**Hand-over after the visit to the regional colleges' purchasing office**

They will tender for a six-axis collaborative robot arm for teaching workshops: 500 a year under a four-year framework. Students will stand beside it while it loads machines and drives screws.

What they need:
- It carries 5 kg, with the load's centre on the tool axis and up to 50 mm ahead of the tool face.
- With the tool pointing down, it reaches at least 800 mm from the base axis, over a table level with the foot.
- Every axis reaches 200° a second. The base and tool axes turn at least 300° either way.
- It returns to a point within ±0.05 mm.
- It weighs at most 25 kg, because technicians carry it between rooms.
- It meets IP54 against coolant mist and dust, with no arm cable outside to snag.
- It is safe to ISO 10218-1. It holds its position when power is cut, and a trapped person can be freed.

What it must fit:
- The colleges' upright stands have 200 mm square tops, with four M8 threads and two opposite 6 mm dowels on a 154 mm circle, each dowel 11° from a thread. Of the arm's foot, only the supply plug may overhang.
- Tools fit ISO 9409-1-50-4-M6. They take 24 V at 0.6 A and two digital lines through a four-pin M8 plug.
- Our existing control box gives 48 V behind a 15 A fuse, a second 48 V line that its stop circuit cuts, and a CAN bus. Its cable ends in a size 3A latched hood. Typical draw is to be 200 W.

The tender scores repair as well as price. A college technician should change a failed joint with hand tools within two hours, from a small stock of spares.

The price ceiling is about €12,000 with the box, so the arm should cost us no more than €6,000 to build. We are a robot builder with our own turning and milling shop, and we buy other work in. Tooling money is €120,000 for the whole arm, and assembly is by hand at benches.

## Design

**What the load asks of each axis**

1. **Lengths.** I make the upper arm 425 mm and the forearm 392 mm between axes, with 102 mm more to the last axis. With the tool down at 800 mm, the wrist lies about 686 mm out of a possible 817, so the elbow is still bent by some 66° and can steer.

2. **Worst load.** With the wrist tilted to its longest, the load's centre lies 817 + √(102² + 143²) = 993 mm from the shoulder axis. The 143 is 93 mm to the tool face plus the brief's 50. The payload gives 5 × 9.81 × 0.993 = 49 N m. I estimate 71 N m for the arm's own weight.

| Axis | Holding torque needed | Rated / peak given |
|---|---|---|
| J1 base | none on an upright stand; acceleration only | 136 / 200 N m |
| J2 shoulder | about 120 N m | 136 / 200 N m |
| J3 elbow | about 52 N m | 136 / 200 N m |
| J4 wrist 1 | about 10 N m | 20 / 40 N m |
| J5 wrist 2 | about 7 N m | 20 / 40 N m |
| J6 tool | none with the load on its axis | 20 / 40 N m |

**Two joints, three times each**

3. **Two module sizes.** Six large modules would need the fewest spares. But three large ones in the wrist, each about 3 kg heavier at some 0.85 m, add 3 × 3 × 9.81 × 0.85 = 75 N m at the shoulder, which takes it past its rating. A third, middle size would suit the elbow's 52 N m, but it adds eighteen made pieces with their dies and moulds. The cost aim and the spares stock settle it: large for J1 to J3, small for J4 to J6.

4. **Strain wave gears, 100:1.** One arc minute of play in a planetary gear would show as 0.27 mm at 919 mm, against the ±0.05 mm asked. The large motor gives (1.8 − 0.1) × 100 × 0.8 = 136 N m after seal drag, and the small one (0.28 − 0.025) × 80 = 20 N m. I set 225° a second, which is 3,750 rpm at motors rated for 3,800.

5. **Crossed roller output bearings.** One bearing takes thrust, side load and tilting, so the joint stays short. A tilting moment of 200 N m on the large bearing's 75 mm roller circle acts like 2 × 200 / 0.075 = 5.3 kN, against a capacity of 24.3 kN. The small one, at 40 N m on a 42.5 mm circle, sees 1.9 kN against 8.36.

6. **Gear cup to output.** Eight M5 screws at 10.5 kN hold by friction: 8 × 10.5 × 0.15 × 17.5 mm = 220 N m. That is close to the 200 N m peak, so four spring pins key the cup as well. The screws engage 12 mm in a 7075-T6 flange.

7. **Position and holding.** Each joint has one encoder on the motor and one on the output. At 19 bits, one step is 0.011 mm at 919 mm. The spring-applied brakes give 2 and 0.5 N m at the motor, or 200 and 50 N m through the gear.

**Couplings that a college can open**

8. **Radial screws under an elastic band.** Axial screws behind a flange would need a thin spanner in a narrow gap. Radial ones take a straight driver. Large couplings have twelve M4, small ones ten M3. At 200 N m of twist each M4 carries 200 / 0.05 / 12 = 333 N, and in bending the outermost up to twice that. A class 10.9 M4 shears at about 5.3 kN. The threads sit 0.1 mm short of the countersinks, so the screws draw the spigot onto the socket's floor. A dowel sets the angle and an O-ring seals the corner.

9. **Links.** The upper arm is an 84 mm tube with 4 mm walls and the same spigot at both ends. Bending of 200 N m gives about 10 MPa in the tube, so strength doesn't set the wall. The forearm bends from 116 mm at the elbow to a 78 mm tube. A 21.5 mm spacer ring stands between J4 and J5.

10. **Foot.** It is 180 mm across and sits on four pads. At 200 N m, the two bolts on the lifting side carry 200 / 0.109 / 2 = 0.9 kN each. With the arm over one bolt, the opposite one carries 200 / 0.154 = 1.3 kN, which is little for M8.

**Wires through turning joints**

11. **Hollow shafts.** Slip rings would allow endless turning, but the brief asks for 300°, so they add cost and wear for nothing. A tube fixed in the output flange, with an 18 or 10 mm bore, shields the wires from the motor shaft. I set the limits at 360° either way. A rubber grommet grips the wires on the axis, so the twist ends there and the plugs lie still.

12. **Seven harness sections.** They chain the base plug, the six drive boards and the tool board, with board plugs that pass the tubes. Beyond the elbow's board, power runs behind a 7 A fuse.

13. **The box's stop line.** It alone feeds the brake coils and gate drivers. When the box cuts it, the brakes close whatever the controllers do. To free a person, I add a hold-to-run switch to the box, with a battery for power cuts. The battery also runs the box's CAN controller, which tells the boards which joint to free. Of the two 48 V lines the switch feeds the stop line alone, and it lifts one chosen brake with motor power off. At the shoulder that by itself would drop the arm on the person, so the drive board first closes its three low-side switches, which short the motor's windings, and keeps them closed while the brake is lifted. This step is not in the model yet. That only slows the arm, so a helper must bear its weight before the switch is pressed. How fast the arm then sinks, and how hard it is to push by hand, are to be tested.

**Making it within the tooling money**

- **Joint housings:** A356, gravity die-cast over a sand core, then machined. At 1,500 of each size a year the dies pay. Milling from the solid would turn most of the block into chips.
- **Foot, upper arm, forearm:** A356, sand-cast. At 500 a year each, patterns are enough. They need draft, and stock on the machined faces.
- **Caps and cable brackets:** moulded in PC-ABS and PA6-GF30. The caps' deep walls have draft.
- **Motor carriers, outer retainers, rear plates, bridges, spacer, tool flange:** turned and milled from 6061-T6 in our shop.
- **Output flanges:** 7075-T6, turned and drilled. **Inner retainers and clamp discs:** C45 steel, turned and drilled.
- **Motor shafts:** 42CrMo4, ground on the seats. **Cable tubes:** 304 stainless, ground from end to end.
- **Flat pieces:** laser-cut shims, bearing clamps and base cover; die-cut foam gaskets; PTFE slide rings cut from sheet.
- **Drive boards and tool board:** FR4, reflow-soldered.
- **Bands:** pressed silicone.
- **Bought:** gears, motors, brakes, encoders, bearings, seals, connectors and screws.

**Assembly and repair**

1. Fit the output bearing, flange and the gear's two toothed parts into the housing.
2. Build the motor with its shaft, bearings and the gear's cam as a cartridge, and lower it in from the cap side.
3. Add brake, encoder rings, bridge and drive board.
4. Join J1 to J2, set the pair on the foot, then work outward to the tool flange. Feed each harness through before its coupling closes.
5. Fit brackets and grommets, plug in, and close the caps and base cover.
6. Bolt the foot down, set the zeros and calibrate.

To change a joint, open the caps, pull the plugs, free the wires, roll back two bands and undo 24 or 20 screws.

**Check against the brief**

- **5 kg, 50 mm ahead of the face:** met on torque, about 120 of 136 N m at the shoulder. That exceeds the gear's 87 N m for rated life but stays under its 140 N m continuous limit. Long work at full stretch shortens gear life, to (87 / 120)³ = 38% at rated speed. The life in the colleges' work cycle, and the motor's heat in its closed housing, must be worked out before release.
- **Reach 800 mm:** met, with the elbow bent.
- **200° a second:** met at 225, with only 50 rpm in hand at the motor. The box must keep the mean draw under 13 A, so not even one large axis can keep up its rated torque at full speed.
- **300° either way:** met at 360. J6's wires are the tightest, at an estimated 3,000° per metre; twist life is to be tested.
- **±0.05 mm:** to be tested.
- **25 kg:** not shown yet. The design mass is 22 kg, but adding up the links gives nearer 23.6 kg, so every piece's mass must be summed and the first arm must be weighed.
- **Stand:** met. The foot is 180 mm across, and only the plug's latch and the hood on it overhang. Its four M8 bolts and two 6 mm dowels lie on the 154 mm circle, each dowel 11° from a bolt.
- **Tool face and tool supply:** met, with four M6 on a 50 mm circle and a 63 mm pilot, and 24 V and two I/O lines on a four-pin M8 socket that bears 3 A against 0.6.
- **Box, bus and plug:** met for the two 48 V lines, CAN and the hood. Whether the box also precharges the boards, absorbs braking energy, can take the release switch with its battery and lets the safety monitor trip its stop circuit is to be confirmed. The 200 W typical draw, 4.2 A, is to be tested.
- **IP54:** to be tested. Lip seals, O-rings, foam gaskets and the bands serve it.
- **No arm cable outside:** met.
- **ISO 10218-1:** missed until a safety monitor is designed; the rest is to be assessed. Holding is met, 200 N m against 120, but the release depends on that switch on the box. There are no hard stops, so software must guard the wires and keep the forearm off the shoulder. At full stretch the load's centre lies 0.993, 0.568 and 0.176 m from the axes of shoulder, elbow and wrist 1. With all three at 225° a second it can pass students at 3.93 × (0.993 + 0.568 + 0.176) = 6.8 m/s, and with the base turning too at √(6.82² + 3.90²) = 7.9 m/s. A safety-rated monitor, separate from the motion program, must limit range, speed and contact force and trip the stop circuit. Its hardware and its way of sensing force have still to be worked out. So has how it gets two independent angles from each joint, as both encoders share one port on one drive board. The speeds allowed beside students are to be found by measuring contact forces, and will lengthen the work cycle.
- **Two-hour joint change:** to be tested. **Small spares stock:** met, as two joint modules and two sizes of grommet cover all six joints.
- **€6,000 and €120,000:** not costed, so prices for parts, labour and tooling must be gathered and added up before release. Two module sizes, casting dies only for the housings and sand-cast links serve them.

Two more thin places: the 200 N m peak is just under the gear's 204, and in the foot only 0.86 mm of metal is left between the plug's wire hole and the dowel hole above it. The peak assumes 80% efficiency and would be 212 N m at 85%, so the boards' current limit must be set from measured torque. The dowel hole needs a flat bottom, which leaves 1.75 mm.

**A falling or striking arm beside students**

The safety monitor under ISO 10218-1 is not yet in the model that follows. No arm goes to a college until the monitor is built in, and both it and the brake release under point 13 are tested.

design.py (build123d, millimetres) builds the pieces and their assembly, and ends with product, the parts list, where each made piece names the folder of its shop programs. Its other words: bodies: what moves as one, the first standing still; joins: how the copies of a body hold; joints: a tree, each at 0 in the pose drawn; couples: gears, screws, belts and cables; order: each copy with the way it comes from, and how far; show: about six seconds of the product at work; stands: false if it is held, hung or bolted down; mounted: what a wall, door or bench holds; yearly: how many are made in a year; spec: the ratings, loads, sizes and flows of such a product; drives: what moves each axis; tools: tool points with their payload; harnesses: wires and cables with their ends, holds and runs, cut to length. Part 1 of 3:

FILE: design.py
"""Six-axis collaborative arm for 5 kg: three large and three small joint modules, two cast links, foot and tool flange."""

import math
from collections import defaultdict
from functools import cache

from build123d import *


# ---------------------------------------------------------------- axes
SHOULDER_HEIGHT = 122
UPPER_ARM = 425
FOREARM = 392
WRIST_OFFSET = 140.5  # J5 beside J1
TOOL_OFFSET = 93  # tool face from J5
POSE = {"J1": -51, "J2": -47, "J3": 96, "J4": 49, "J5": 90, "J6": 0}  # from the arm stretched upright
TRAVEL = 360
SPEED = 225
RATIO, EFFICIENCY = 100, 0.8

# ---------------------------------------------------------------- fits and threads
SLIP = 0.04  # off a spigot's diameter
TIGHT = 0.01  # on a shaft's bearing seat and the rear plate's pilot: k5
LOCATE = 0.01  # play of the pilots that centre cam and encoders
DRAW = 0.1  # a spigot's threads lie so far short of the countersinks, so that the screws draw it onto the socket's floor
SEAT_PLAY = 0.02  # in a bore, for a bearing that floats or is bonded
PRESS = 0.02  # off a pin's hole
BOND = 0.06  # glue gap, on the diameter
LEAD_IN = 0.5
EDGE = 0.3
SEAM_GAP = 0.5  # between what turns and what stands
CAP_LAP = 2.5  # a cap's bead reaches so far over its housing
CAP_PLAY, CAP_SHIFT = 0.55, 0.3  # of the bead on the housing, and toward the flare of the branch
GASKET, GASKET_SHEET = 2, 3  # closed-cell EPDM foam, squeezed and free
COUPLING_CORD, CORD_CHAMFER = 1, 1.4  # a spigot's chamfer squeezes the O-ring into the socket's corner
DOWEL_PLAY, BRAKE_PLAY, SLIDE_PLAY = 0.05, 0.1, 0.2
BAND_PROUD = 0.4  # once it is stretched on
NIP = 0.15  # under the outer retainer and the bearing clamp, so that their screws clamp the bearing
SHIM = 0.2  # picked from 0.15 to 0.3 so that the inner ring stands 0.02 over its hub
SEAL_GAP, FLANGE_GAP = 0.4, 1.2  # output seal from the bearing, output flange from the seam
WASHER_PRESS = 0.3  # a wave washer is drawn so far into its seat; free, it stands 1 higher than its room
GRINDING = 0.1  # stock on the shaft's seats for bearings and seal
LAND_HRC, LAND_CASE = 56, 0.5  # the large shaft's seal land is induction hardened, then plunge-ground to Ra 0.4
CHROME = 0.03  # the seal lands of the tubes and the small shaft are plunge-ground so far under size, and brought back to it with hard chrome of 850 HV
PITCH = {2: 0.4, 2.5: 0.45, 3: 0.5, 4: 0.7, 5: 0.8, 6: 1, 8: 1.25}
CLEAR = {2: 2.2, 2.5: 2.7, 3: 3.4, 4: 4.5, 5: 5.5, 8: 9}
CAP_HEAD = {2: (3.8, 1.5), 2.5: (4.5, 2), 3: (5.5, 2.5), 4: (7, 3), 5: (8.5, 4), 8: (13, 6)}  # ISO 4762: head, key
BUTTON_HEAD = {3: (5.7, 1.65, 2), 4: (7.6, 2.2, 2.5)}  # ISO 7380: head, height, key
SUNK_HEAD, COUPLING_HEAD = 2.24, 2.1  # ISO 10642 and DIN 965: the head's cone in diameters
SUNK_BY = 0.15
PIN_TAPER = {2.5: 0.5, 4: 0.75}  # ISO 8752


def spaced(count, first=0):
    return [first + 360 * k / count for k in range(count)]


# Angles round a joint's axis, from its branch
POST_ANGLES = spaced(3, 90)
CARRIER_ANGLES = spaced(6, 15)
PLATE_ANGLES = spaced(3, 60)
BRAKE_ANGLES = spaced(3, 30)
CLAMP_ANGLES = spaced(4, 70)
CUP_ANGLES, CUP_PIN_ANGLES = spaced(8), spaced(4, 22.5)
CAM_ANGLES = spaced(4, 45)
SET_SCREW_ANGLES = (105, 195)
MOTOR_LEAD_ANGLE = 115
BRAKE_LEAD_ANGLE = 295
READER_LEAD_ANGLE = 0
BOARD_FLAT_ANGLE = 25


class Module:
    """Sizes of a joint module: the large one, then the small one. z runs from the turning seam to the cap, the branch points to +x."""

    def __init__(j, name):
        def size(large, small):
            return large if name == "Large" else small

        j.name = name
        # Housing
        j.r = size(58, 39)
        j.wall = size(4.5, 3.5)
        j.branch_z = size(68, 48)
        j.branch_x = size(63, 45.5)  # from the axis to the band
        j.parting_z = size(120, 80)
        j.slant = size(16, 21)
        j.face_z = size(4, 3)  # behind the outer retainer
        j.band_w = size(11, 8.5)
        j.band_t = size(2, 1.5)
        j.band_stretch = size(0.9, 0.75)  # on the radius
        j.seam_x = j.branch_x + j.band_w
        # Cap
        j.cap_top = size(169, 115.5)
        j.cap_draft = size(3, 1.5)
        j.cap_lean = size(2, 0.5)  # toward the branch
        j.cap_crown = size(8, 4)
        j.cap_edge = size(10, 6)
        j.cap_wall = size(2.5, 2)
        j.bead_out, j.bead_high = 2, 4.5
        # Coupling under each band: spigot, socket, dowel and radial screws, which stand 1.5 diameters from the ends of lip and spigot
        j.coupling_screw = size((4, 12), (3, 10))  # tightened to 2 and 0.85 N m
        j.coupling_edge = 1.5 * j.coupling_screw[0]
        j.coupling_z = -SEAM_GAP - j.coupling_edge
        j.lip_r = j.r - j.band_t
        j.socket_r = size(50, 33)
        j.socket_z = j.coupling_z - j.coupling_edge
        j.throat_r = size(43, 27)
        j.collar = size(6, 5)
        j.coupling_angles = size(spaced(12, 15), spaced(10, 18))
        j.dowel = size((3, 8), (2.5, 6))
        j.dowel_out = size(3, 2)
        j.dowel_r = (j.socket_r + j.throat_r) / 2
        # Crossed roller bearing, its retainers and seals
        j.roller = size((60, 90, 13), (30, 55, 10))  # on h5, in H7
        j.roller_z = size(5, 3.5)
        j.roller_top = j.roller_z + j.roller[2]
        j.output_seal = size((70, 78, 5), (40, 47, 4))
        j.retainer_screw = size((4, 12), (3, 8))
        j.retainer_screw_r = size(50, 32)
        j.retainer_angles = size(spaced(12, 15), spaced(8, 22.5))
        j.slide_r = j.r - size(2.5, 2.8)
        j.slide_t = 0.5
        j.inner_retainer_r = size(33, 19.5)
        j.inner_retainer_t = size(4.5, 2)
        # Strain wave gear
        j.gear_size = size(25, 17)
        j.teeth_r = size(31.75, 21.6)
        j.cup_z = j.roller_top + j.inner_retainer_t + size(1, 0.5)
        j.cup_wall = size(0.6, 0.5)
        j.cup_boss_r = size(22, 13.6)
        j.cup_boss_top = j.cup_z + size(5, 3.5)
        j.cup_pilot_r = size(12, 7)
        j.cup_screw = size((5, 25), (3, 16))  # class 12.9, at 10.5 and 4 kN on degreased faces: friction alone holds 220 and 49 N m
        j.cup_screw_r = size(17.5, 10.25)
        j.cup_pin = size((4, 20), (2.5, 12))  # spring pins in drilled holes, driven once the cup sits on its pilot
        j.cup_pin_top = j.cup_boss_top - 0.5
        j.clamp_top = j.cup_boss_top + size(2.5, 2)
        j.cup_room_r = size(33.5, 23.5)
        j.relief_r, j.relief_top = size(40, 24.5), size(26, 20)
        j.spline_r = size(42.5, 30)
        j.spline_z = size(40, 30)
        j.spline_top = j.spline_z + size(10, 6.5)
        j.spline_screw = size((4, 18), (3, 12))
        j.spline_screw_r = size(37.5, 27)
        j.spline_angles = spaced(size(16, 12))
        j.shaft_z = j.spline_z + size(7, 4)
        j.cam_screw = size((3, 8), (2, 6))
        j.cam_screw_r = size(14, 8.1)
        j.cam_web_z = j.shaft_z - size(3, 2.5)
        j.tube_seal = size((20, 35, 4), (12, 22, 4))  # in the cam's collar, ahead of the screw heads
        j.tube_seal_top = j.cam_web_z - j.cam_screw[0] - 0.2
        # Motor carrier
        j.ledge_z = j.spline_z + size(3, 2.5)
        j.carrier_r = size(53, 35.2)
        j.carrier_web_z = j.spline_top + 0.6
        j.carrier_step_z = j.ledge_z + size(17, 11)
        j.carrier_screw = size((4, 25), (2.5, 16))
        j.carrier_screw_r = size(49, 33)
        j.sleeve_r = size(45, 30)
        j.o_ring = size(1.5, 1)
        j.o_ring_chamfer = size(2.1, 1.35)  # squeezes the O-ring into the corner between the housing's ledge and the circular spline
        j.shaft_seal = size((35, 42, 4), (20, 26, 3))
        # Motor and its shaft
        j.shaft_bore = size(21, 12.5)
        j.front_bearing = size((35, 47, 7), (20, 27, 4))  # floats on the wave washer, which takes up the play toward the encoders
        j.front_bearing_z = j.spline_top + size(8, 5.5)
        j.front_bearing_top = j.front_bearing_z + j.front_bearing[2]
        j.wave_washer = size((46.6, 40.6, 0.6, 2), (26.6, 23.4, 0.3, 1))  # outside, inside, sheet, working height
        j.washer_z = j.front_bearing_z - j.wave_washer[3]
        j.carrier_floor = j.front_bearing_top - 0.5
        j.stator_r = size(38, 25)
        j.stator_bore_r = size(28, 17.5)
        j.stator_rim = size(2, 1.6)
        j.stack = size(24, 9)
        j.winding = size(5, 3.5)
        j.air_gap = 0.6
        j.overhang = 1  # of the magnets
        j.rotor_bore_r = size(22, 13)
        j.rotor_z = j.front_bearing_top + size(1, 0.5)
        j.stack_z = j.rotor_z + j.overhang
        j.rotor_top = j.stack_z + j.stack + j.overhang
        j.winding_top = j.stack_z + j.stack + j.winding
        j.rotor_collar_top = j.rotor_top + 1
        j.lead_r, j.lead_slot = size(40.5, 27), size(12, 8)
        # The rear bearing locates the shaft, and takes the gear's thrust both ways: its outer ring lies between shoulder and clamp, its inner between shoulder and snap ring
        j.rear_bearing = size((30, 42, 7), (17, 26, 5))
        j.plate_boss_z = j.rotor_collar_top + SEAM_GAP
        j.rear_bearing_z = j.plate_boss_z + SHOULDER
        j.rear_bearing_top = j.rear_bearing_z + j.rear_bearing[2]
        j.snap_ring = size((29.2, 2.3, 1.5), (16.4, 1.75, 1.2))  # its groove's diameter, its width and its thickness
        j.snap_groove_top = j.rear_bearing_top + j.snap_ring[2] + SNAP_PLAY
        j.rear_seat_top = j.snap_groove_top + SHOULDER
        j.clamp_screw = (2, 5)
        j.clamp_screw_r = j.rear_bearing[1] / 2 + 2.3
        j.bearing_clamp = (j.rear_bearing[1] / 2 - SHOULDER, j.clamp_screw_r + 3)  # inner and outer radius
        # Rear plate and brake
        j.plate_pilot_z = j.winding_top + 1
        j.plate_z = j.plate_pilot_z + 2.5
        j.plate_rim = j.plate_z + size(5, 4.5)
        j.plate_top = j.plate_rim + 1.5  # a spigot centres the bridge
        j.plate_screw = size((3, 10), (2, 8))
        j.plate_screw_r = (j.stator_r + j.sleeve_r) / 2
        j.brake_r = size(35, 23)
        j.brake_top = j.plate_top + size(18, 12)
        j.brake_flange, j.brake_disc, j.brake_armature = size(2, 1.5), size(3, 2.5), size(3, 1.5)
        j.brake_bore_r = size(14, 8)
        j.brake_flats = size(26, 15)
        j.brake_screw = size((3, 25), (2, 16))
        j.brake_screw_r = size(31.5, 20.5)
        # Encoders and cable tube; each ring is slid to a gauge from the rear plate and locked by set screws
        j.shaft_end_r = size(12.5, 7.25)
        j.shaft_step_z = j.brake_top - 1
        j.shaft_top = j.brake_top + 4.3
        j.magnet_top = j.brake_top + 6.5
        j.motor_set_z, j.output_set_z = j.brake_top + 2, j.magnet_top + 1.6
        j.motor_track = size((20, 25), (14, 18))
        j.output_track_r = size(18, 13.3)
        j.reader_z = j.magnet_top + 1.5
        j.reader_top = j.reader_z + 1
        j.reader_r = j.motor_track[1] + 1
        j.reader_screw = (2, 4)
        j.tube_bearing = size((20, 27, 4), (12, 18, 4))
        j.tube_bearing_z = j.reader_top + 1.1
        j.tube_r = j.tube_bearing[0] / 2
        j.tube_bore_r = j.tube_r - 1
        j.tube_z = size(4, 3)
        j.tube_top = j.tube_bearing_z + j.tube_bearing[2]
        # Bridge: three legs on the rear plate carry the tube's bearing, the reader, the drive board and the cap's posts
        j.bridge_bore_r = j.brake_r + 0.5
        j.deck_r, j.deck_x = size(31, 15), size(-4, 0)  # the large deck reaches under the transistors
        j.deck_top = j.reader_top + 3.5
        j.boss_r, j.boss_top = j.tube_bearing[1] / 2 + 2, j.tube_top + 0.6
        j.leg_edge, j.leg_screw_y = size(4.5, 3.5), size(-7, -5.5)
        j.leg_screw = size((3, 30), (2.5, 25))
        j.leg_screw_z = j.plate_z + 0.5 + j.leg_screw[1]
        # Drive board, posts and cable bracket
        j.post_r = size(47, 29.5)
        j.post_m = size(3, 2.5)
        j.post_flats = size(5.5, 5)
        j.post = size((12, 8, 7), (8, 6, 5))  # length, stud, depth of thread
        j.board_z = j.deck_top + size(3, 2.5)
        j.board_top = j.board_z + BOARD_T
        j.board_r = size(51.5, 34)
        j.bushing = size((19, 16), (12.7, 9.7))  # its hole in the board, and its bore
        j.board_flat = size(44, 28)
        j.bracket_z = j.board_top + j.post[0]
        j.bracket_top = j.bracket_z + 2
        j.bracket_arm = size(5, 4)
        j.grommet_z = j.bracket_z - GROMMET_T / 2
        j.loop_r, j.loop_angles = size(6.5, 4.2), size({"J1": 270, "J6": 245, "J8": 290}, {"J1": 245, "J6": 300})  # of the wires from the grommet to each socket
        j.cap_screw = size((3, 10), (2.5, 8))
        j.branch_tie = size((27, 22), (20, 14))  # where the wires from the branch are tied
        j.nano_fits = size({"Wrist power": ((11, -44), 90, 1, 2)},  # pins' middle, heading, rows, pins in a row
                           {"Power, tube": ((0, -29.75), 90, 2, 2), "Power, branch": ((-4.75, 13.5), 0, 2, 2), "Motor": ((-25.5, -0.5), 90, 1, 3)})
        j.bundle_r, j.saddle = size(2.1, 1.7), size(5, 2.5)
        # Ratings: the motor's N m, phase current and wire gauge, and the drag of the two fast seals
        j.torque, j.amps, j.gauge, j.drag = size(1.8, 0.28), size(13.6, 2.8), size("AWG16", "AWG24"), size(0.1, 0.025)
        # N m at the joint: rated stays under the gear's limit for continuous load, and the board's current limit holds the peak under the gear's
        j.rated, j.peak = round((j.torque - j.drag) * RATIO * EFFICIENCY), size(200, 40)


BOARD_T = 1.6
SET_SCREW, RIDE_HEIGHT = (2, 3), 0.5  # in the encoder rings' hubs; from ring to chip
DECK_FILLET = 6
GAP_PAD, GAP_PAD_X = (9, 28, 3.5), -27  # between a large board's transistors and the deck
BUSHING_FLANGE = 1
PEG_HOLE, PEG_AHEAD, PEG_PITCH = 1.7, 7.18, 2.5  # Molex Nano-Fit right-angle header
HEADER_MOUTH = (11.6, 0, BOARD_T + 3.7)  # of the two-row header, from the middle of its pins
BRACKET_T, BRACKET_COLLAR, TONGUE_W = 3, 2, 3
GROMMET_HOLE, GROMMET_D, GROMMET_T = 6, 9, 1.5  # groove, flanges, and the thickness of each
GROMMET_BORES = {"Shoulder grommet": 3.5, "Wrist grommet": 2.5}  # they grip bundles of 3.8, and of 2.8 to 3
HUB_R, HUB_EYE, HUB_SLOT = 7, 5.4, 4.5  # the bracket's eye squeezes the grommet onto the wires
SHOULDER, CLAMP_T, SNAP_PLAY = 1.5, 1.5, 0.1  # at the rear bearing
LARGE, SMALL = Module("Large"), Module("Small")
BLEND_SIDE, BLEND_CROTCH = 2.2, 0.7  # how full the blend of barrel and branch is

# ---------------------------------------------------------------- links
UPPER_R = 42
UPPER_LENGTH = UPPER_ARM - 2 * LARGE.seam_x
FLARE_FROM, FLARE_TO, FLARE_RADIUS = 9, 25, 18
LINK_WALL = 4
SPIGOT_WALL = {"Large": 11.5, "Small": 9.5}  # keeps the screws' holes blind
FLARE_ROOM_R = 47
FOREARM_R = SMALL.r
FOREARM_DROP = 57  # its axis from the elbow's seam
BEND_END = 70  # where the bend runs into the tube
BEND_FULL = 0.58  # how far the bend fills its corner
FOREARM_END = FOREARM - SMALL.seam_x
FOREARM_TAPER = 28  # over which the wall grows to the spigot's
FOREARM_FLOOR = LARGE.socket_z - 8  # under the elbow's socket
FOREARM_CLIP = (26, 0, -76)  # seat of the clip that ends the elbow's twist
CLIP_RIB_W, CLIP_SEAT, CLIP_SEAT_DEEP = 10, 20, 2  # the cross rib under it, and its spot face
TIE_BAR_D, TIE_BAR_X, TIE_BAR_Z = 7, FOREARM_END - 3, 5 - FOREARM_DROP  # cast across the wrist's spigot
HORN_ROOT, HORN_TIP, HORN_LENGTH = 2.5, 4, 12  # on that bar; it widens so that the cable tie stays on
CORE_DRAFT = 1.5
SPACER = WRIST_OFFSET - LARGE.seam_x + FOREARM_DROP - SMALL.branch_z - SMALL.seam_x

# ---------------------------------------------------------------- base
BASE_SEAM = SHOULDER_HEIGHT - LARGE.branch_z
BASE_TOP = BASE_SEAM - LARGE.band_w
BASE_R = 90
BASE_RIM = 21
BASE_FLOOR = 15  # of the bolt pockets
BASE_RELIEF = 2.5  # between the four pads
BASE_DRAFT = 2
RIB_W = 70
POCKET_RADIUS, POCKET_FILLET = 25, 2
BOLT_R, BOLT_M = 77, 8
BOLT_LENGTH, BOLT_WASHER, BOLT_SEAT, BOLT_SEAT_DEEP = 25, (8.4, 16, 1.6), 18, 1.5  # ISO 7089 washer
BOLT_GRIP = BASE_FLOOR - BOLT_SEAT_DEEP + BOLT_WASHER[2]  # a bolt is drawn down to the stand's face; its thread in the stand is left out with the stand
BOLT_ANGLES = spaced(4, 45)
STAND_DOWEL, STAND_DOWEL_DEPTH, STAND_DOWEL_ANGLES = 6, 8, spaced(2, 56)
BASE_ROOM_R = 45
WEB_Z, WEB_TOP, WEB_HOLE_R = 30, 37, 25
COVER_R, COVER_T, COVER_Z, COVER_GASKET_R = 57.5, 2, 5, 49
COVER_SCREW, COVER_SCREW_R, COVER_ANGLES = (3, 8), 53.5, spaced(6, 30)
PLUG_X, PLUG_Z = -72, 25
PLUG_EDGE = 0.5  # chamfer round the plug's face
PLUG_CUT_OUT, PLUG_CORNER, PLUG_SCREW, PLUG_SCREW_Y = 22, 3.5, (3, 10), 15  # bulkhead housing of size 3A
PLUG_POCKET, PLUG_HOLE = 12, 17.5  # depth of the cut-out, and the way of the wires behind it, which passes under the dowel's seat
PLUG_BODY, PLUG_LENGTH, PLUG_INSERT, PLUG_FLANGE = 24, 20, 6, (26, 40, 3)
LATCH_PIVOT, LATCH_WEB, LATCH_END, LATCH_TAB = 13, 27, 35, 45
LATCH_HIGH, LATCH_TAB_HIGH, LATCH_T = 31, 16, 1.2
CLIP_X, CLIP_BORE, CLIP_T, CLIP_W, CLIP_REACH = -33, 4, 1.2, 10, 10.5
CLIP_BEND, CLIP_HOLE, CLIP_END, CLIP_LEGS = 1, 4.4, 15.5, 2.6
WEB_SCREW, EARTH_AT = (4, 8), (0, -35)
EARTH_LUG, EARTH_WASHER = 0.8, (4.3, 8, 0.5)  # DIN 6798 A

# ---------------------------------------------------------------- tool flange, in the frame of J6
TOOL_FACE = SMALL.branch_z - TOOL_OFFSET
TOOL_PILOT, TOOL_PILOT_HIGH = 63, 6.5  # ISO 9409-1-50-4-M6
TOOL_RECESS, TOOL_RECESS_DEEP = 31.5, 6.5  # ISO 9409-1-50-4-M6
TOOL_CIRCLE_R, TOOL_M, TOOL_THREAD, TOOL_DOWEL = 25, 6, 7, 6  # ISO 9409-1-50-4-M6
TOOL_ANGLES = spaced(4, 45)
TOOL_EDGE = 2
TOOL_FLOOR = -31
TOOL_ROOM_R = SMALL.throat_r
SOCKET_Z, SOCKET_THREAD, SOCKET_NOSE, SOCKET_OUT = -23, (8, 0.5), 6.5, 6
BUTTON_Z, BUTTON_THREAD, BUTTON_ANGLE = -22, (12, 0.75), 295
SOCKET_DEEP, BUTTON_DEEP = 10, 11
TOOL_BOARD_R, TOOL_SPACER, TOOL_BUS_ANGLE = 26, 3, 55
TOOL_INLET = (21.75, 1.5)  # its power socket, along the bus and beside it
TOOL_TIE, TOOL_TIE_SPAN, TOOL_TIE_HOLE = -4, 7, 3  # a cable tie over a sleeve takes the twist off the bus's plug
TOOL_BOARD_SCREW, TOOL_BOARD_SCREW_R, TOOL_BOARD_ANGLES = (2.5, 8), 21.5, spaced(3, 115)


# ---------------------------------------------------------------- helpers
UP = (Align.CENTER, Align.CENTER, Align.MIN)


def tan(angle):
    return math.tan(math.radians(angle))


def polar(r, angle, z=0):
    return (r * math.cos(math.radians(angle)), r * math.sin(math.radians(angle)), z)


def circle_of(r, angles, z, down=False):
    """Places on a bolt circle; down: on a face that looks to -z."""
    return [Location(polar(r, a, z), (180 * down, 0, 0)) for a in angles]


def radial(r, angle, z):
    """A place on a cylinder, with z pointing out of it."""
    return Plane(polar(r, angle, z), x_dir=(0, 0, 1), z_dir=polar(1, angle)).location


def section(corners):
    """Half section through (r, z) corners; a third number is a chamfer there or, if negative, a radius."""
    with BuildSketch(Plane.XZ) as half:
        Polygon(*[c[:2] for c in corners], align=None)
        for r, z, size in (c for c in corners if len(c) == 3):
            corner = half.vertices().sort_by_distance((r, z))[0]
            chamfer(corner, size) if size > 0 else fillet(corner, -size)
    return half.sketch.face()


def ring(inner, outer, low, high, edge=0):
    corners = [(inner, low), (outer, low), (outer, high), (inner, high)]
    return section([(*c, edge) if edge and c[0] else c for c in corners])


def tap_depths(m, engaged):
    """Depth of thread and of drilled hole for a screw that enters so far."""
    return round(engaged + 1.6 * PITCH[m], 1), round(engaged + 3.6 * PITCH[m], 1)


def drilled(d, depth):
    """A blind hole with the drill's point, from z = 0 down."""
    return Solid.revolve(section([(0, 0), (0, -depth - 0.3 * d), (d / 2, -depth), (d / 2, 0)]), 360, Axis.Z)


def tapped(m, engaged):
    """A blind tapped hole, from z = 0 down."""
    (thread, hole), core = tap_depths(m, engaged), (m - PITCH[m]) / 2
    return Solid.revolve(section([(0, 0), (0, -hole - 0.6 * core), (core, -hole), (core, -thread), (m / 2, -thread), (m / 2, 0)]), 360, Axis.Z)


def sink_d(m, head):
    return head * m + 2 * SUNK_BY


def sunk(m, depth, head=SUNK_HEAD):
    """A countersunk clearance hole, from z = 0 down."""
    r, rim = CLEAR[m] / 2, sink_d(m, head) / 2
    return Solid.revolve(section([(0, 0), (0, -depth), (r, -depth), (r, r - rim), (rim, 0)]), 360, Axis.Z)


def parting(j, lift=0):
    """The slanted plane between housing and cap."""
    return Plane(Location((0, 0, j.parting_z), (0, -j.slant, 0))).offset(lift)


def seam(j):
    """The coupling at a housing's branch: z points out of it, x toward the cap."""
    return radial(j.seam_x, 0, j.branch_z)


def coupling_places(j, r, draw=0):
    return [radial(r, a, j.coupling_z + draw) for a in j.coupling_angles]


def coupling_grip(j):
    """How far a coupling screw enters the spigot."""
    return j.coupling_screw[1] + SUNK_BY - (j.lip_r - j.socket_r)


def dowel_place(j, down=False):
    return circle_of(j.dowel_r, [180], j.socket_z, down)[0]


def dowel_seat(j):
    return j.dowel[1] - j.dowel_out + 1


def lip_corners(j):
    """A socket's lip, from the band's shoulder over its end to the floor."""
    return [(j.lip_r, -j.band_w), (j.lip_r, -SEAM_GAP), (j.socket_r, -SEAM_GAP, LEAD_IN), (j.socket_r, j.socket_z)]


def socket_holes(j):
    screws = [p * sunk(j.coupling_screw[0], j.lip_r - j.socket_r + 1, COUPLING_HEAD) for p in coupling_places(j, j.lip_r)]
    return [*screws, dowel_place(j) * drilled(j.dowel[0] - PRESS, dowel_seat(j))]


def spigot_holes(j):
    thread = tapped(j.coupling_screw[0], coupling_grip(j))
    return [*(p * thread for p in coupling_places(j, j.socket_r, DRAW)), dowel_place(j, down=True) * drilled(j.dowel[0] + DOWEL_PLAY, j.dowel_out + 1)]


ROUND = math.sqrt(0.5)  # weight that makes a conic a quarter circle


def quarter(*corners):
    return Edge.make_bezier(*corners, weights=[1, ROUND, 1])


def tee(r, branch_z, branch_x, low, high):
    """A barrel from low to high that flows into a branch of its own diameter."""
    faces = []
    for y in (r, -r):
        flanks = []
        for end, way in ((low, -1), (high, 1)):
            net = [[(u, v, end), (u, v, branch_z + way * u), (branch_x, v, branch_z + way * u)] for u, v in ((0, y), (r, y), (r, 0))]
            faces.append(Face.make_bezier_surface(net, [[1, BLEND_SIDE, 1], [ROUND, 1, ROUND], [1, BLEND_CROTCH, 1]]))
            flanks.append(Edge.make_bezier(*net[0], weights=[1, BLEND_SIDE, 1]))
        faces.append(Face(Wire([*flanks, Edge.make_line((0, y, low), (0, y, high))])))
    backs = {z: Edge.make_three_point_arc((0, r, z), (-r, 0, z), (0, -r, z)) for z in (low, high)}
    faces.append(Face.extrude(backs[low], (0, 0, high - low)))
    faces += [Face(Wire([back, *(quarter((0, y, z), (r, y, z), (r, 0, z)) for y in (r, -r))])) for z, back in backs.items()]
    faces.append(Face(Wire([quarter((branch_x, y, branch_z), (branch_x, y, branch_z + z), (branch_x, 0, branch_z + z)) for y in (r, -r) for z in (r, -r)])))
    return Solid(Shell(faces))


def bend(wide, narrow):
    """The forearm's reducing bend, from the elbow's band to the tube."""
    faces, mouths = [], ([], [])
    for u in (1, -1):
        for v in (1, -1):
            net = []
            for a, b in ((u, 0), (u, v), (0, v)):
                start, end = Vector(wide * a, wide * b, -LARGE.band_w), Vector(BEND_END, narrow * b, narrow * a - FOREARM_DROP)
                net.append([start, start + (0, 0, (end.Z - start.Z) * BEND_FULL), end - ((end.X - start.X) * BEND_FULL, 0, 0), end])
            faces.append(Face.make_bezier_surface(net, [[w] * 4 for w in (1, ROUND, 1)]))
            for mouth, k in zip(mouths, (0, 3)):
                mouth.append(quarter(*(row[k] for row in net)))
    return Solid(Shell([*faces, *(Face(Wire(mouth)) for mouth in mouths)]))


# ---------------------------------------------------------------- made pieces of a joint module
def housing_skin(j, wall=0):
    return tee(j.r - wall, j.branch_z, j.branch_x, j.face_z, j.parting_z + j.r * tan(j.slant) + 1.7)


def housing_room(j, floor):
    """What the sand core leaves hollow behind floor: the barrel, the way into the branch and a recess in its face."""
    collar_x = j.seam_x + j.socket_z - j.collar
    with BuildPart() as room:
        add(housing_skin(j, j.wall))
        split(bisect_by=Plane.YZ.offset(collar_x), keep=Keep.BOTTOM)
        with Locations(radial(0, 0, j.branch_z)):
            Cylinder(j.throat_r, j.seam_x, align=UP)
        split(bisect_by=Plane.XY.offset(floor), keep=Keep.TOP)
        with Locations(radial(j.r - 1, 0, j.branch_z)):
            Cylinder(j.throat_r, j.seam_x - j.r + 1, align=UP)
    return room.part


def housing_bores(j):
    seat = j.roller[1] / 2
    return [(0, j.face_z), (seat + LEAD_IN, j.face_z), (seat, j.face_z + LEAD_IN), (seat, j.roller_top), (j.relief_r, j.roller_top), (j.relief_r, j.relief_top),
            (j.cup_room_r, j.relief_top), (j.cup_room_r, j.spline_z), (j.spline_r, j.spline_z), (j.spline_r, j.ledge_z - EDGE), (j.spline_r + EDGE, j.ledge_z), (0, j.ledge_z)]


def housing_threads(j):
    """Size, screwed-in length and places of the tapped holes for retainer, circular spline and carrier."""
    return [(j.retainer_screw[0], j.retainer_screw[1] + SUNK_BY - j.face_z, circle_of(j.retainer_screw_r, j.retainer_angles, j.face_z, down=True)),
            (j.spline_screw[0], j.spline_screw[1] + j.spline_z - j.spline_top, circle_of(j.spline_screw_r, j.spline_angles, j.spline_z)),
            (j.carrier_screw[0], j.carrier_screw[1] + j.ledge_z - j.carrier_step_z, circle_of(j.carrier_screw_r, CARRIER_ANGLES, j.ledge_z))]


def make_housing(j):
    with BuildPart() as housing:
        add(housing_skin(j))
        split(bisect_by=parting(j), keep=Keep.BOTTOM)
        add(housing_room(j, j.ledge_z), mode=Mode.SUBTRACT)
        branch = Axis(seam(j))
        revolve(seam(j) * ring(0, j.socket_r, j.socket_z, 0), branch, mode=Mode.SUBTRACT)
        revolve(seam(j) * section([*lip_corners(j)[:3], (j.socket_r, -j.band_w)]), branch)
        revolve(section(housing_bores(j)), Axis.Z, mode=Mode.SUBTRACT)
        with Locations(seam(j)):
            add(socket_holes(j), mode=Mode.SUBTRACT)
        for m, engaged, places in housing_threads(j):
            with Locations(*places):
                add(tapped(m, engaged), mode=Mode.SUBTRACT)
    return housing.part


def cap_dome(j, wall=0):
    """The cap's body down past its rim, less a wall: a drafted side, a round edge and a crown, leaning toward the branch."""
    r, high, low = j.r - wall, j.cap_top - j.parting_z - wall, -j.r / 2
    brow = (r - tan(j.cap_draft) * (high - j.cap_crown), high - j.cap_crown * r / j.r)
    with BuildPart() as dome:
        with BuildSketch(Plane.XZ) as half:
            with BuildLine():
                Polyline((0, high), (0, low), (r - low * tan(j.cap_draft), low), brow)
                TangentArc((0, high), brow, tangent=(1, 0))
            make_face()
            fillet(half.vertices().sort_by_distance(brow)[0], j.cap_edge - wall)
        revolve(axis=Axis.Z)
    return Location((j.r * tan(j.cap_draft) * tan(j.slant + j.cap_lean), 0, j.parting_z), (0, j.cap_lean, 0)) * dome.part


def rim(j, r, lift):
    """The ellipse that a cylinder of radius r round the bead's axis leaves so far above the parting."""
    stretch = 1 / math.cos(math.radians(j.slant))
    return Pos(CAP_SHIFT, 0, CAP_SHIFT * tan(j.slant) + lift * stretch) * Face(Wire(Edge.make_ellipse(r * stretch, r, parting(j))))


def cap_seat_z(j):
    return j.bracket_top + j.cap_wall


def cap_well_r(j):
    return CAP_HEAD[j.cap_screw[0]][0] / 2 + 0.25


@cache
def cap_outside(j):
    """What the cavity forms: dome, bead and screw wells."""
    with BuildPart() as outside:
        add(cap_dome(j))
        loft([rim(j, j.r + j.bead_out + 0.1, -CAP_LAP - 1), rim(j, j.r + j.bead_out, j.bead_high - 1), rim(j, j.r - 1.5, j.bead_high + 2)], ruled=True)
        split(bisect_by=parting(j, -CAP_LAP), keep=Keep.TOP)
        with Locations(*circle_of(j.post_r, POST_ANGLES, cap_seat_z(j))):
            Cone(cap_well_r(j), cap_well_r(j) + 20 * tan(1), 20, align=UP, mode=Mode.SUBTRACT)
    return outside.part


@cache
def cap_inside(j):
    """What the core forms: the room, less three bosses, their screw holes and a rebate for the gasket and the housing's rim."""
    boss_r = cap_well_r(j) + 0.7 * j.cap_wall
    with BuildPart() as inside:
        add(cap_dome(j, j.cap_wall))
        loft([rim(j, j.r + CAP_PLAY + 0.1, -CAP_LAP - 1), rim(j, j.r + CAP_PLAY - 0.1, GASKET)])
        with BuildSketch(Plane.XY.offset(j.bracket_top)):
            with PolarLocations(j.post_r + boss_r, len(POST_ANGLES), POST_ANGLES[0]):
                SlotCenterToCenter(2 * boss_r, 2 * boss_r)
        extrude(amount=j.cap_top - j.bracket_top, taper=-1, mode=Mode.SUBTRACT)
        with Locations(*circle_of(j.post_r, POST_ANGLES, j.bracket_top)):
            Cylinder(CLEAR[j.cap_screw[0]] / 2, j.cap_wall, align=UP)
    return inside.part


def make_cap(j):
    with BuildPart() as cap:
        add(cap_outside(j))
        add(cap_inside(j), mode=Mode.SUBTRACT)
    return cap.part


def gasket_radii(j):
    return j.r - 0.3, j.r - 3.4


def make_cap_gasket(j):
    stretch, (outer, inner) = 1 / math.cos(math.radians(j.slant)), gasket_radii(j)
    with BuildPart() as gasket:
        with BuildSketch():
            Ellipse(outer * stretch, outer)
            Ellipse(inner * stretch, inner, mode=Mode.SUBTRACT)
        extrude(amount=GASKET_SHEET)
    return gasket.part


def band_radii(j):
    inner = j.lip_r - j.band_stretch
    return inner, inner + j.band_t + BAND_PROUD


def make_band(j):
    """Elastic band over a coupling's screws; drawn as moulded, before the lip stretches it"""
    inner, outer = band_radii(j)
    with BuildPart() as band:
        revolve(section([(inner, -j.band_w), (outer, -j.band_w), (outer, 0, -0.6), (inner, 0)]), Axis.Z)
    return band.part


def make_slide_ring(j):
    with BuildPart() as slide:
        revolve(ring(j.slide_r + SLIDE_PLAY, j.r, 0, j.slide_t), Axis.Z)
    return slide.part


def output_flange_section(j):
    rim_r, land, hub, pilot = j.socket_r - SLIP / 2, j.output_seal[0] / 2, j.roller[0] / 2, j.cup_pilot_r - SLIP / 2
    seat, end, mouth = j.tube_r + SEAT_PLAY / 2, j.clamp_top - 0.5, j.tube_bore_r - j.socket_z
    return section([(mouth, j.socket_z, -3), (rim_r, j.socket_z, CORD_CHAMFER), (rim_r, -FLANGE_GAP, EDGE), (land, -FLANGE_GAP), (land, j.roller_z - SHIM, LEAD_IN), (hub, j.roller_z - SHIM),
                    (hub, j.roller_top, LEAD_IN), (pilot, j.roller_top), (pilot, end, EDGE), (seat, end, EDGE), (seat, j.tube_z), (j.tube_bore_r, j.tube_z), (j.tube_bore_r, 0, -5)])


def cup_grip(j):
    return j.cup_screw[1] + j.roller_top - j.clamp_top


def cup_pin_seat(j):
    """So deep that the pins can be punched down clear of the cup, to draw it."""
    return j.roller_top - j.cup_z + j.cup_pin[1] + 0.5


def make_output_flange(j):
    with BuildPart() as flange:
        revolve(output_flange_section(j), Axis.Z)
        add(spigot_holes(j), mode=Mode.SUBTRACT)
        with Locations(*circle_of(j.cup_screw_r, CUP_ANGLES, j.roller_top)):
            add(tapped(j.cup_screw[0], cup_grip(j)), mode=Mode.SUBTRACT)
        with Locations(*circle_of(j.cup_screw_r, CUP_PIN_ANGLES, j.roller_top)):
            add(drilled(j.cup_pin[0], cup_pin_seat(j)), mode=Mode.SUBTRACT)
    return flange.part


def shim_radii(j):
    return j.roller[0] / 2 + LEAD_IN, j.inner_retainer_r


def make_bearing_shim(j):
    with BuildPart() as shim:
        revolve(ring(*shim_radii(j), 0, SHIM), Axis.Z)
    return shim.part


def outer_retainer_section(j):
    bore, pilot = j.output_seal[1] / 2, (j.roller[1] - SLIP) / 2
    return section([(bore, 0, EDGE), (j.slide_r, 0), (j.slide_r, j.slide_t), (j.r, j.slide_t), (j.r, j.face_z - NIP, EDGE), (pilot, j.face_z - NIP), (pilot, j.roller_z, 0.2), (bore, j.roller_z, EDGE)])


def make_outer_retainer(j):
    with BuildPart() as retainer:
        revolve(outer_retainer_section(j), Axis.Z)
        with Locations(*circle_of(j.retainer_screw_r, j.retainer_angles, 0, down=True)):
            add(sunk(j.retainer_screw[0], j.face_z), mode=Mode.SUBTRACT)
    return retainer.part


def inner_retainer_section(j):
    step = j.roller_top + j.inner_retainer_t
    return section([(j.cup_pilot_r, j.roller_top, LEAD_IN), (j.inner_retainer_r, j.roller_top, EDGE), (j.inner_retainer_r, step, EDGE), (j.cup_boss_r, step), (j.cup_boss_r, j.cup_z), (j.cup_pilot_r, j.cup_z, EDGE)])


def clamp_disc_section(j):
    return ring(j.cup_pilot_r, j.cup_boss_r, j.cup_boss_top, j.clamp_top, EDGE)


def cup_holes(j, pins=True):
    """Through the part being built: the screws that clamp the flexspline to the output, and the pins that key it."""
    with Locations(*circle_of(j.cup_screw_r, CUP_ANGLES, j.roller_top)):
        Cylinder(CLEAR[j.cup_screw[0]] / 2, j.clamp_top - j.roller_top, align=UP, mode=Mode.SUBTRACT)
    if pins:
        with Locations(*circle_of(j.cup_screw_r, CUP_PIN_ANGLES, j.roller_top)):
            Cylinder(j.cup_pin[0] / 2, j.clamp_top - j.roller_top, align=UP, mode=Mode.SUBTRACT)


def make_inner_retainer(j):
    with BuildPart() as retainer:
        revolve(inner_retainer_section(j), Axis.Z)
        cup_holes(j)
    return retainer.part


def make_clamp_disc(j):
    with BuildPart() as disc:
        revolve(clamp_disc_section(j), Axis.Z)
        cup_holes(j, pins=False)
    return disc.part


def cable_tube_section(j, stock=0):
    r = j.tube_r + (stock or -LOCATE / 2)
    return section([(j.tube_bore_r, j.tube_z, EDGE), (r, j.tube_z, EDGE + stock), (r, j.tube_top, EDGE + stock), (j.tube_bore_r, j.tube_top, -0.4)])


def make_cable_tube(j):
    with BuildPart() as tube:
        revolve(cable_tube_section(j), Axis.Z)
    return tube.part


def carrier_section(j):
    skirt, stator = j.spline_r, j.stator_r + BOND / 2
    seal, bearing, winding = j.shaft_seal[1] / 2, (j.front_bearing[1] + LOCATE) / 2, j.stator_r - j.stator_rim + 0.7
    seal_top = j.carrier_web_z + j.shaft_seal[2]
    shoulder = j.wave_washer[1] / 2 - 0.2
    return section([(skirt, j.ledge_z, j.o_ring_chamfer), (j.carrier_r, j.ledge_z, EDGE), (j.carrier_r, j.carrier_step_z, EDGE), (j.sleeve_r, j.carrier_step_z), (j.sleeve_r, j.plate_z, EDGE),
                    (stator, j.plate_z, EDGE), (stator, j.stack_z), (winding, j.stack_z), (winding, j.carrier_floor), (bearing, j.carrier_floor, EDGE),
                    (bearing, j.washer_z), (shoulder, j.washer_z), (shoulder, seal_top), (seal, seal_top), (seal, j.carrier_web_z, EDGE), (skirt, j.carrier_web_z)])


def carrier_grooves(j):
    """Inner and outer radius, mouth and floor of the grooves for the circular spline's screw heads and for the end winding."""
    m = j.spline_screw[0]
    return [(j.spline_screw_r - CAP_HEAD[m][0] / 2 - 1, j.spline_r, j.carrier_web_z, j.spline_top + m + 0.4),
            (j.stator_bore_r, j.stator_r - j.stator_rim + 0.6, j.carrier_floor, j.stack_z - j.winding - 1)]


def plate_grip(j):
    return j.plate_screw[1] + j.plate_z - j.plate_rim


def make_motor_carrier(j):
    with BuildPart() as carrier:
        revolve(carrier_section(j), Axis.Z)
        for groove in carrier_grooves(j):
            revolve(ring(*groove), Axis.Z, mode=Mode.SUBTRACT)
        with Locations(*circle_of(j.carrier_screw_r, CARRIER_ANGLES, j.carrier_step_z)):
            Hole(CLEAR[j.carrier_screw[0]] / 2)
        with Locations(*circle_of(j.plate_screw_r, PLATE_ANGLES, j.plate_z)):
            add(tapped(j.plate_screw[0], plate_grip(j)), mode=Mode.SUBTRACT)
    return carrier.part


def shaft_section(j, stock=0):
    """stock: what the seats of cam, bearings, seal and encoder ring have more before they are ground."""
    front, rear, rotor, bore = j.front_bearing[0] / 2, j.rear_bearing[0] / 2, j.rotor_bore_r - BOND / 2, j.shaft_bore / 2
    nose, brake, end = front - LOCATE / 2 + stock, j.brake_bore_r - BRAKE_PLAY / 2, j.shaft_end_r - LOCATE / 2 + stock
    over = TIGHT / 2 + stock
    return section([(bore, j.shaft_z), (nose, j.shaft_z, EDGE + stock), (nose, j.front_bearing_z - 0.5), (front + over, j.front_bearing_z), (front + over, j.front_bearing_top),
                    (front + 1.2, j.front_bearing_top), (front + 1.2, j.rotor_z), (rotor, j.rotor_z, LEAD_IN), (rotor, j.rotor_top), (rotor + 1.5, j.rotor_top), (rotor + 1.5, j.rotor_collar_top),
                    (rear + 1.2, j.rotor_collar_top), (rear + 1.2, j.rear_bearing_z), (rear + over, j.rear_bearing_z), (rear + over, j.rear_seat_top, EDGE), (brake, j.rear_seat_top),
                    (brake, j.shaft_step_z, EDGE), (end, j.shaft_step_z), (end, j.shaft_top, EDGE + stock), (bore, j.shaft_top)])


def cam_grip(j):
    return j.cam_screw[1] + j.cam_web_z - j.shaft_z


def make_motor_shaft(j):
    with BuildPart() as shaft:
        revolve(shaft_section(j), Axis.Z)
        revolve(ring(j.snap_ring[0] / 2, j.rotor_bore_r, j.rear_bearing_top, j.snap_groove_top), Axis.Z, mode=Mode.SUBTRACT)
        with Locations((0, 0, j.plate_top)):  # two flats drive the brake disc
            with PolarLocations((j.brake_flats - BRAKE_PLAY) / 2, 2):
                Box(5, j.r, j.r, align=(Align.MIN, Align.CENTER, Align.MIN), mode=Mode.SUBTRACT)
        with Locations(*circle_of(j.cam_screw_r, CAM_ANGLES, j.shaft_z, down=True)):
            add(tapped(j.cam_screw[0], cam_grip(j)), mode=Mode.SUBTRACT)
    return shaft.part


def rear_plate_section(j):
    pilot, seat, spigot = j.stator_r + (BOND + TIGHT) / 2, (j.rear_bearing[1] + LOCATE) / 2, j.bridge_bore_r - LOCATE / 2
    shoulder, recess, boss, floor = j.bearing_clamp[0], j.bearing_clamp[1] + SLIDE_PLAY, j.clamp_screw_r + j.clamp_screw[0], j.rear_bearing_top - NIP
    return section([(shoulder, j.plate_boss_z, EDGE), (boss, j.plate_boss_z, EDGE), (boss, j.plate_pilot_z), (pilot, j.plate_pilot_z, EDGE), (pilot, j.plate_z), (j.sleeve_r, j.plate_z),
                    (j.sleeve_r, j.plate_rim, EDGE), (spigot, j.plate_rim), (spigot, j.plate_top, EDGE), (recess, j.plate_top, EDGE), (recess, floor), (seat, floor, EDGE),
                    (seat, j.rear_bearing_z), (shoulder, j.rear_bearing_z)])


def clamp_grip(j):
    return j.clamp_screw[1] - CLAMP_T - NIP


def make_bearing_clamp(j):
    with BuildPart() as clamp:
        revolve(ring(*j.bearing_clamp, 0, CLAMP_T), Axis.Z)
        with Locations(*circle_of(j.clamp_screw_r, CLAMP_ANGLES, CLAMP_T)):
            Hole(CLEAR[j.clamp_screw[0]] / 2)
    return clamp.part


def leg_screw_places(j, z):
    return [Rot(0, 0, angle) * Pos(j.plate_screw_r - 0.5, j.leg_screw_y, z) for angle in POST_ANGLES]


def lead_slot_r(j):
    """Centre of the round inner end of the slot for the motor's leads."""
    return j.stator_bore_r + j.lead_slot / 2


def make_rear_plate(j):
    with BuildPart() as plate:
        revolve(rear_plate_section(j), Axis.Z)
        with BuildSketch():
            with PolarLocations(lead_slot_r(j) + j.r / 2, 1, MOTOR_LEAD_ANGLE):
                SlotCenterToCenter(j.r, j.lead_slot)
        extrude(amount=j.plate_top, mode=Mode.SUBTRACT)
        with Locations(*circle_of(j.plate_screw_r, PLATE_ANGLES, j.plate_top)):
            Hole(CLEAR[j.plate_screw[0]] / 2)
        with Locations(*circle_of(j.brake_screw_r, BRAKE_ANGLES, j.plate_top)):
            Hole(j.brake_screw[0] / 2)
        with Locations(*leg_screw_places(j, j.plate_rim)):
            Hole(j.leg_screw[0] / 2)
        with Locations(*circle_of(j.clamp_screw_r, CLAMP_ANGLES, j.rear_bearing_top - NIP)):
            add(tapped(j.clamp_screw[0], clamp_grip(j)), mode=Mode.SUBTRACT)
    return plate.part


def bridge_section(j):
    """The turned cup; its pilot, the reader's seat and the bearing's seat open the same way."""
    outer, seat, flare_z = j.post_r + j.leg_edge, (j.tube_bearing[1] + SEAT_PLAY) / 2, j.board_z - j.post[1] - 3
    return section([(j.bridge_bore_r, j.plate_rim, EDGE), (j.sleeve_r, j.plate_rim, EDGE), (j.sleeve_r, flare_z - outer + j.sleeve_r), (outer, flare_z), (outer, j.board_z, EDGE),
                    (j.post_r - j.leg_edge, j.board_z), (j.post_r - j.leg_edge, j.boss_top), (seat - 0.7, j.boss_top), (seat - 0.7, j.tube_top), (seat, j.tube_top),
                    (seat, j.tube_bearing_z, EDGE), (seat + 0.7, j.tube_bearing_z), (seat + 0.7, j.reader_top), (j.bridge_bore_r, j.reader_top)])


def bridge_outline(j):
    """The deck and three arms; the leads of motor, brake and reader pass between them."""
    with BuildSketch() as outline:
        with Locations((j.deck_x, 0)):
            Circle(j.deck_r)
        with Locations(*[Rot(0, 0, angle) * Pos(j.r / 2, j.leg_screw_y / 2) for angle in POST_ANGLES]):
            Rectangle(j.r, 2 * j.leg_edge - j.leg_screw_y)
        fillet([v for edge in outline.edges().filter_by(GeomType.LINE) for v in edge.vertices() if Vector(v).length < j.sleeve_r], DECK_FILLET)
    return outline.sketch.face()


def leg_counterbore(j):
    return CAP_HEAD[j.leg_screw[0]][0] + 0.5


def make_bridge(j):
    with BuildPart() as bridge:
        revolve(bridge_section(j), Axis.Z)
        revolve(ring(j.boss_r, j.post_r - j.leg_edge, j.deck_top, j.board_z), Axis.Z, mode=Mode.SUBTRACT)
        extrude(bridge_outline(j), j.board_z, dir=(0, 0, 1), mode=Mode.INTERSECT)
        with Locations(*leg_screw_places(j, j.board_z)):
            CounterBoreHole(CLEAR[j.leg_screw[0]] / 2, leg_counterbore(j) / 2, j.board_z - j.leg_screw_z)
        with Locations(*circle_of(j.post_r, POST_ANGLES, j.board_z)):
            add(tapped(j.post_m, j.post[1] - BOARD_T), mode=Mode.SUBTRACT)
        with Locations(*circle_of(j.brake_screw_r, POST_ANGLES, j.deck_top)):
            Hole(j.reader_screw[0] / 2)
    return bridge.part


def peg_holes(middle, heading, rows, pins):
    """Into the board being sketched: the two holes for a Nano-Fit header's pegs."""
    with Locations(*[Location(middle, heading) * Pos(PEG_AHEAD + (rows - 1) * PEG_PITCH / 2, side * (pins - 1) * PEG_PITCH / 2) for side in (1, -1)]):
        Circle(PEG_HOLE / 2, mode=Mode.SUBTRACT)

def make_drive_board(j):
    with BuildPart() as board:
        with BuildSketch():
            Circle(j.board_r)
            Circle(j.bushing[0] / 2, mode=Mode.SUBTRACT)
            split(bisect_by=Plane(radial(j.board_flat, BOARD_FLAT_ANGLE, 0)), keep=Keep.BOTTOM)  # the wires from the branch pass here
            with Locations(*circle_of(j.post_r, POST_ANGLES, 0)):
                Circle(j.post_m / 2 + 0.1, mode=Mode.SUBTRACT)
            for header in j.nano_fits.values():
                peg_holes(*header)
        extrude(amount=BOARD_T)
    return board.part


def make_cable_bracket(j):
    """A spider over the drive board: three eyes that sit on the posts, a slotted hub for the grommet over the tube, and a tongue for the branch's cable tie."""
    bore = j.post_flats / math.sqrt(3) + 0.1
    out, side = j.branch_tie
    tip = out + 2 + j.bracket_arm / 2
    stay = [Vector(point) for point in (polar(j.post_r, POST_ANGLES[0]), (tip, side + j.bracket_arm + 0.5), (tip, side - j.bracket_arm), polar(j.post_r, POST_ANGLES[2]))]
    with BuildPart() as bracket:
        with BuildSketch(Plane.XY.offset(j.bracket_z)):
            with PolarLocations(j.post_r / 2, len(POST_ANGLES), POST_ANGLES[0]):
                Rectangle(j.post_r, j.bracket_arm)
            with Locations((tip / 2, side)):
                Rectangle(tip, TONGUE_W)
            for start, end in zip(stay, stay[1:]):  # a stay from eye to eye carries the long tongue's end
                SlotCenterPoint((start + end) / 2, end, j.bracket_arm)
        extrude(amount=BRACKET_T)
        with Locations(*circle_of(j.post_r, POST_ANGLES, j.bracket_top)):  # room for the cap's bosses
            Cylinder(cap_well_r(j) + j.cap_wall, BRACKET_T, align=UP, mode=Mode.SUBTRACT)
        with Locations((0, 0, j.bracket_z - GROMMET_T)):
            Cylinder(HUB_R, GROMMET_T + BRACKET_T, align=UP)
        with Locations((0, 0, j.bracket_z + BRACKET_T)):
            CounterBoreHole(HUB_EYE / 2, GROMMET_D / 2 + EDGE, BRACKET_T)
        with Locations((0, -HUB_R, j.bracket_z)):  # the grommet slides in from the side
            Box(HUB_SLOT, 2 * HUB_R, 2 * GROMMET_T, mode=Mode.SUBTRACT)
            Box(GROMMET_D + 2 * EDGE, 2 * HUB_R, BRACKET_T, align=UP, mode=Mode.SUBTRACT)
        fillet(bracket.edges().filter_by(Axis.Z).sort_by_distance((0, -HUB_R, j.bracket_z - GROMMET_T))[:2], 1)
        with BuildSketch(Plane.XY.offset(j.bracket_z)):  # a saddle holds the wires level with their sockets
            with Locations((out, side)):
                SlotOverall(2 * TONGUE_W, 2)
        extrude(amount=-j.saddle, taper=2)
        with Locations(*circle_of(j.post_r, POST_ANGLES, j.bracket_z - BRACKET_COLLAR)):
            Cone(bore + 1.3, bore + 1.2, j.bracket_top - j.bracket_z + BRACKET_COLLAR, align=UP)
            Cone(bore + 0.1, bore, BRACKET_COLLAR, align=UP, mode=Mode.SUBTRACT)
            Hole(CLEAR[j.post_m] / 2)
    return bracket.part


# ---------------------------------------------------------------- links, base and tool flange
UPPER_ENDS = [Location(), Location((0, 0, UPPER_LENGTH), (180, 0, 0))]
FOREARM_WRIST = Plane((FOREARM_END, 0, -FOREARM_DROP), x_dir=(0, 0, -1), z_dir=(-1, 0, 0)).location
SPACER_SPIGOT = Pos(0, 0, -SPACER)
CLIP_PLACE = Location(FOREARM_CLIP, (0, 0, 90))
CLIP_SCREW_PLACE = CLIP_PLACE * Pos(CLIP_REACH, 0)
CLIP_GRIP = WEB_SCREW[1] - CLIP_LEGS


def both_ends(corners):
    return [*corners, *((r, UPPER_LENGTH - z, *rest) for r, z, *rest in reversed(corners))]


def upper_arm_room(end):
    """What the sand core leaves hollow, from z = end to the middle."""
    throat = LARGE.socket_r - SPIGOT_WALL[LARGE.name]
    return [(throat, end), (throat, 1, -3), (FLARE_ROOM_R, FLARE_FROM + 1, -3), (UPPER_R - LINK_WALL, FLARE_TO - 2, -3)]


def upper_arm_section(stock=0):
    """stock: what the casting has more on the spigots."""
    j = LARGE
    spigot, end = j.socket_r - SLIP / 2 + stock, j.socket_z - stock
    outside = [(spigot, end, CORD_CHAMFER), (spigot, -1.3 * stock), (j.r, -stock), (j.r, FLARE_FROM, -FLARE_RADIUS), (UPPER_R, FLARE_TO, -FLARE_RADIUS)]
    return section([*both_ends(outside), *reversed(both_ends(upper_arm_room(end)))])


def make_upper_arm():
    with BuildPart() as arm:
        revolve(upper_arm_section(), Axis.Z)
        with Locations(*UPPER_ENDS):
            add(spigot_holes(LARGE), mode=Mode.SUBTRACT)
    return arm.part


def forearm_room():
    """What the sand core leaves hollow, from the elbow's socket to the wrist's spigot, less the rib and the bar that carry the wires."""
    bore, throat = FOREARM_R - LINK_WALL, SMALL.socket_r - SPIGOT_WALL[SMALL.name]
    with BuildPart() as room:
        add(bend(LARGE.r - LINK_WALL, bore))
        split(bisect_by=Plane.XY.offset(FOREARM_FLOOR), keep=Keep.BOTTOM)
        revolve(ring(0, LARGE.throat_r, FOREARM_FLOOR, 0), Axis.Z)
        tube = [(0, SMALL.socket_z - 2), (throat, SMALL.socket_z - 2), (throat, 3), (bore, FOREARM_TAPER), (bore, FOREARM_END - BEND_END), (0, FOREARM_END - BEND_END)]
        revolve(FOREARM_WRIST * section(tube), Axis(FOREARM_WRIST))
        with BuildSketch(Plane.XZ):
            with Locations((FOREARM_CLIP[0], FOREARM_CLIP[2] + CLIP_SEAT_DEEP)):
                Rectangle(CLIP_RIB_W, FOREARM_R, align=(Align.CENTER, Align.MAX))
            with Locations((TIE_BAR_X, TIE_BAR_Z)):
                Circle(TIE_BAR_D / 2)
        extrude(amount=LARGE.r, both=True, taper=-CORE_DRAFT, mode=Mode.SUBTRACT)
        with Locations(Location((TIE_BAR_X, 0, TIE_BAR_Z), (0, 90, 0))):
            Cone(HORN_ROOT, HORN_TIP, HORN_LENGTH, align=UP, mode=Mode.SUBTRACT)
    return room.part


def forearm_skin(stock=0):
    """Bend, tube and the wrist's spigot; stock: what the casting has more on the spigot."""
    spigot, end = SMALL.socket_r - SLIP / 2 + stock, SMALL.socket_z - stock
    with BuildPart() as skin:
        add(bend(LARGE.r, FOREARM_R))
        tube = [(0, end), (spigot, end, CORD_CHAMFER), (spigot, -1.3 * stock), (FOREARM_R, -stock), (FOREARM_R, FOREARM_END - BEND_END), (0, FOREARM_END - BEND_END)]
        revolve(FOREARM_WRIST * section(tube), Axis(FOREARM_WRIST))
    return skin.part


def make_forearm():
    j = LARGE
    with BuildPart() as arm:
        add(forearm_skin())
        add(forearm_room(), mode=Mode.SUBTRACT)
        revolve(ring(0, j.socket_r, j.socket_z, 0), Axis.Z, mode=Mode.SUBTRACT)
        revolve(section([*lip_corners(j)[:3], (j.socket_r, -j.band_w)]), Axis.Z)
        add(socket_holes(j), mode=Mode.SUBTRACT)
        with Locations(FOREARM_WRIST):
            add(spigot_holes(SMALL), mode=Mode.SUBTRACT)
        with BuildSketch(Plane(CLIP_PLACE)):
            SlotCenterPoint((CLIP_REACH / 2, 0), (CLIP_REACH, 0), CLIP_SEAT)
        extrude(amount=2 * CLIP_SEAT_DEEP, mode=Mode.SUBTRACT)
        with Locations(CLIP_SCREW_PLACE):
            add(tapped(WEB_SCREW[0], CLIP_GRIP), mode=Mode.SUBTRACT)
    return arm.part


def wrist_spacer_section():
    j = SMALL
    spigot, throat, end = j.socket_r - SLIP / 2, j.socket_r - SPIGOT_WALL[j.name], j.socket_z - SPACER
    return section([(throat, end, LEAD_IN), (spigot, end, CORD_CHAMFER), (spigot, -SPACER), (j.r, -SPACER, EDGE), (j.r, -j.band_w, EDGE), *lip_corners(j), (throat, j.socket_z, LEAD_IN)])


def make_wrist_spacer():
    with BuildPart() as spacer:
        revolve(wrist_spacer_section(), Axis.Z)
        add(socket_holes(SMALL), mode=Mode.SUBTRACT)
        with Locations(SPACER_SPIGOT):
            add(spigot_holes(SMALL), mode=Mode.SUBTRACT)
    return spacer.part


PLUG_PLACE = radial(-PLUG_X, 180, PLUG_Z)
PLUG_SCREWS = [PLUG_PLACE * Pos(0, y) for y in (PLUG_SCREW_Y, -PLUG_SCREW_Y)]
WEB_HOLES = [(CLIP_X, CLIP_REACH), EARTH_AT]
COVER_GRIP = COVER_SCREW[1] - COVER_T
PLUG_GRIP = PLUG_SCREW[1] - PLUG_FLANGE[2]


def rib_cross(z):
    """The cross that the four bolt pockets leave."""
    with BuildSketch(Plane.XY.offset(z)) as cross:
        Rectangle(3 * BASE_R, RIB_W)
        Rectangle(RIB_W, 3 * BASE_R)
        fillet(cross.vertices().sort_by_distance((0, 0))[:4], POCKET_RADIUS)
    return cross.sketch.face()
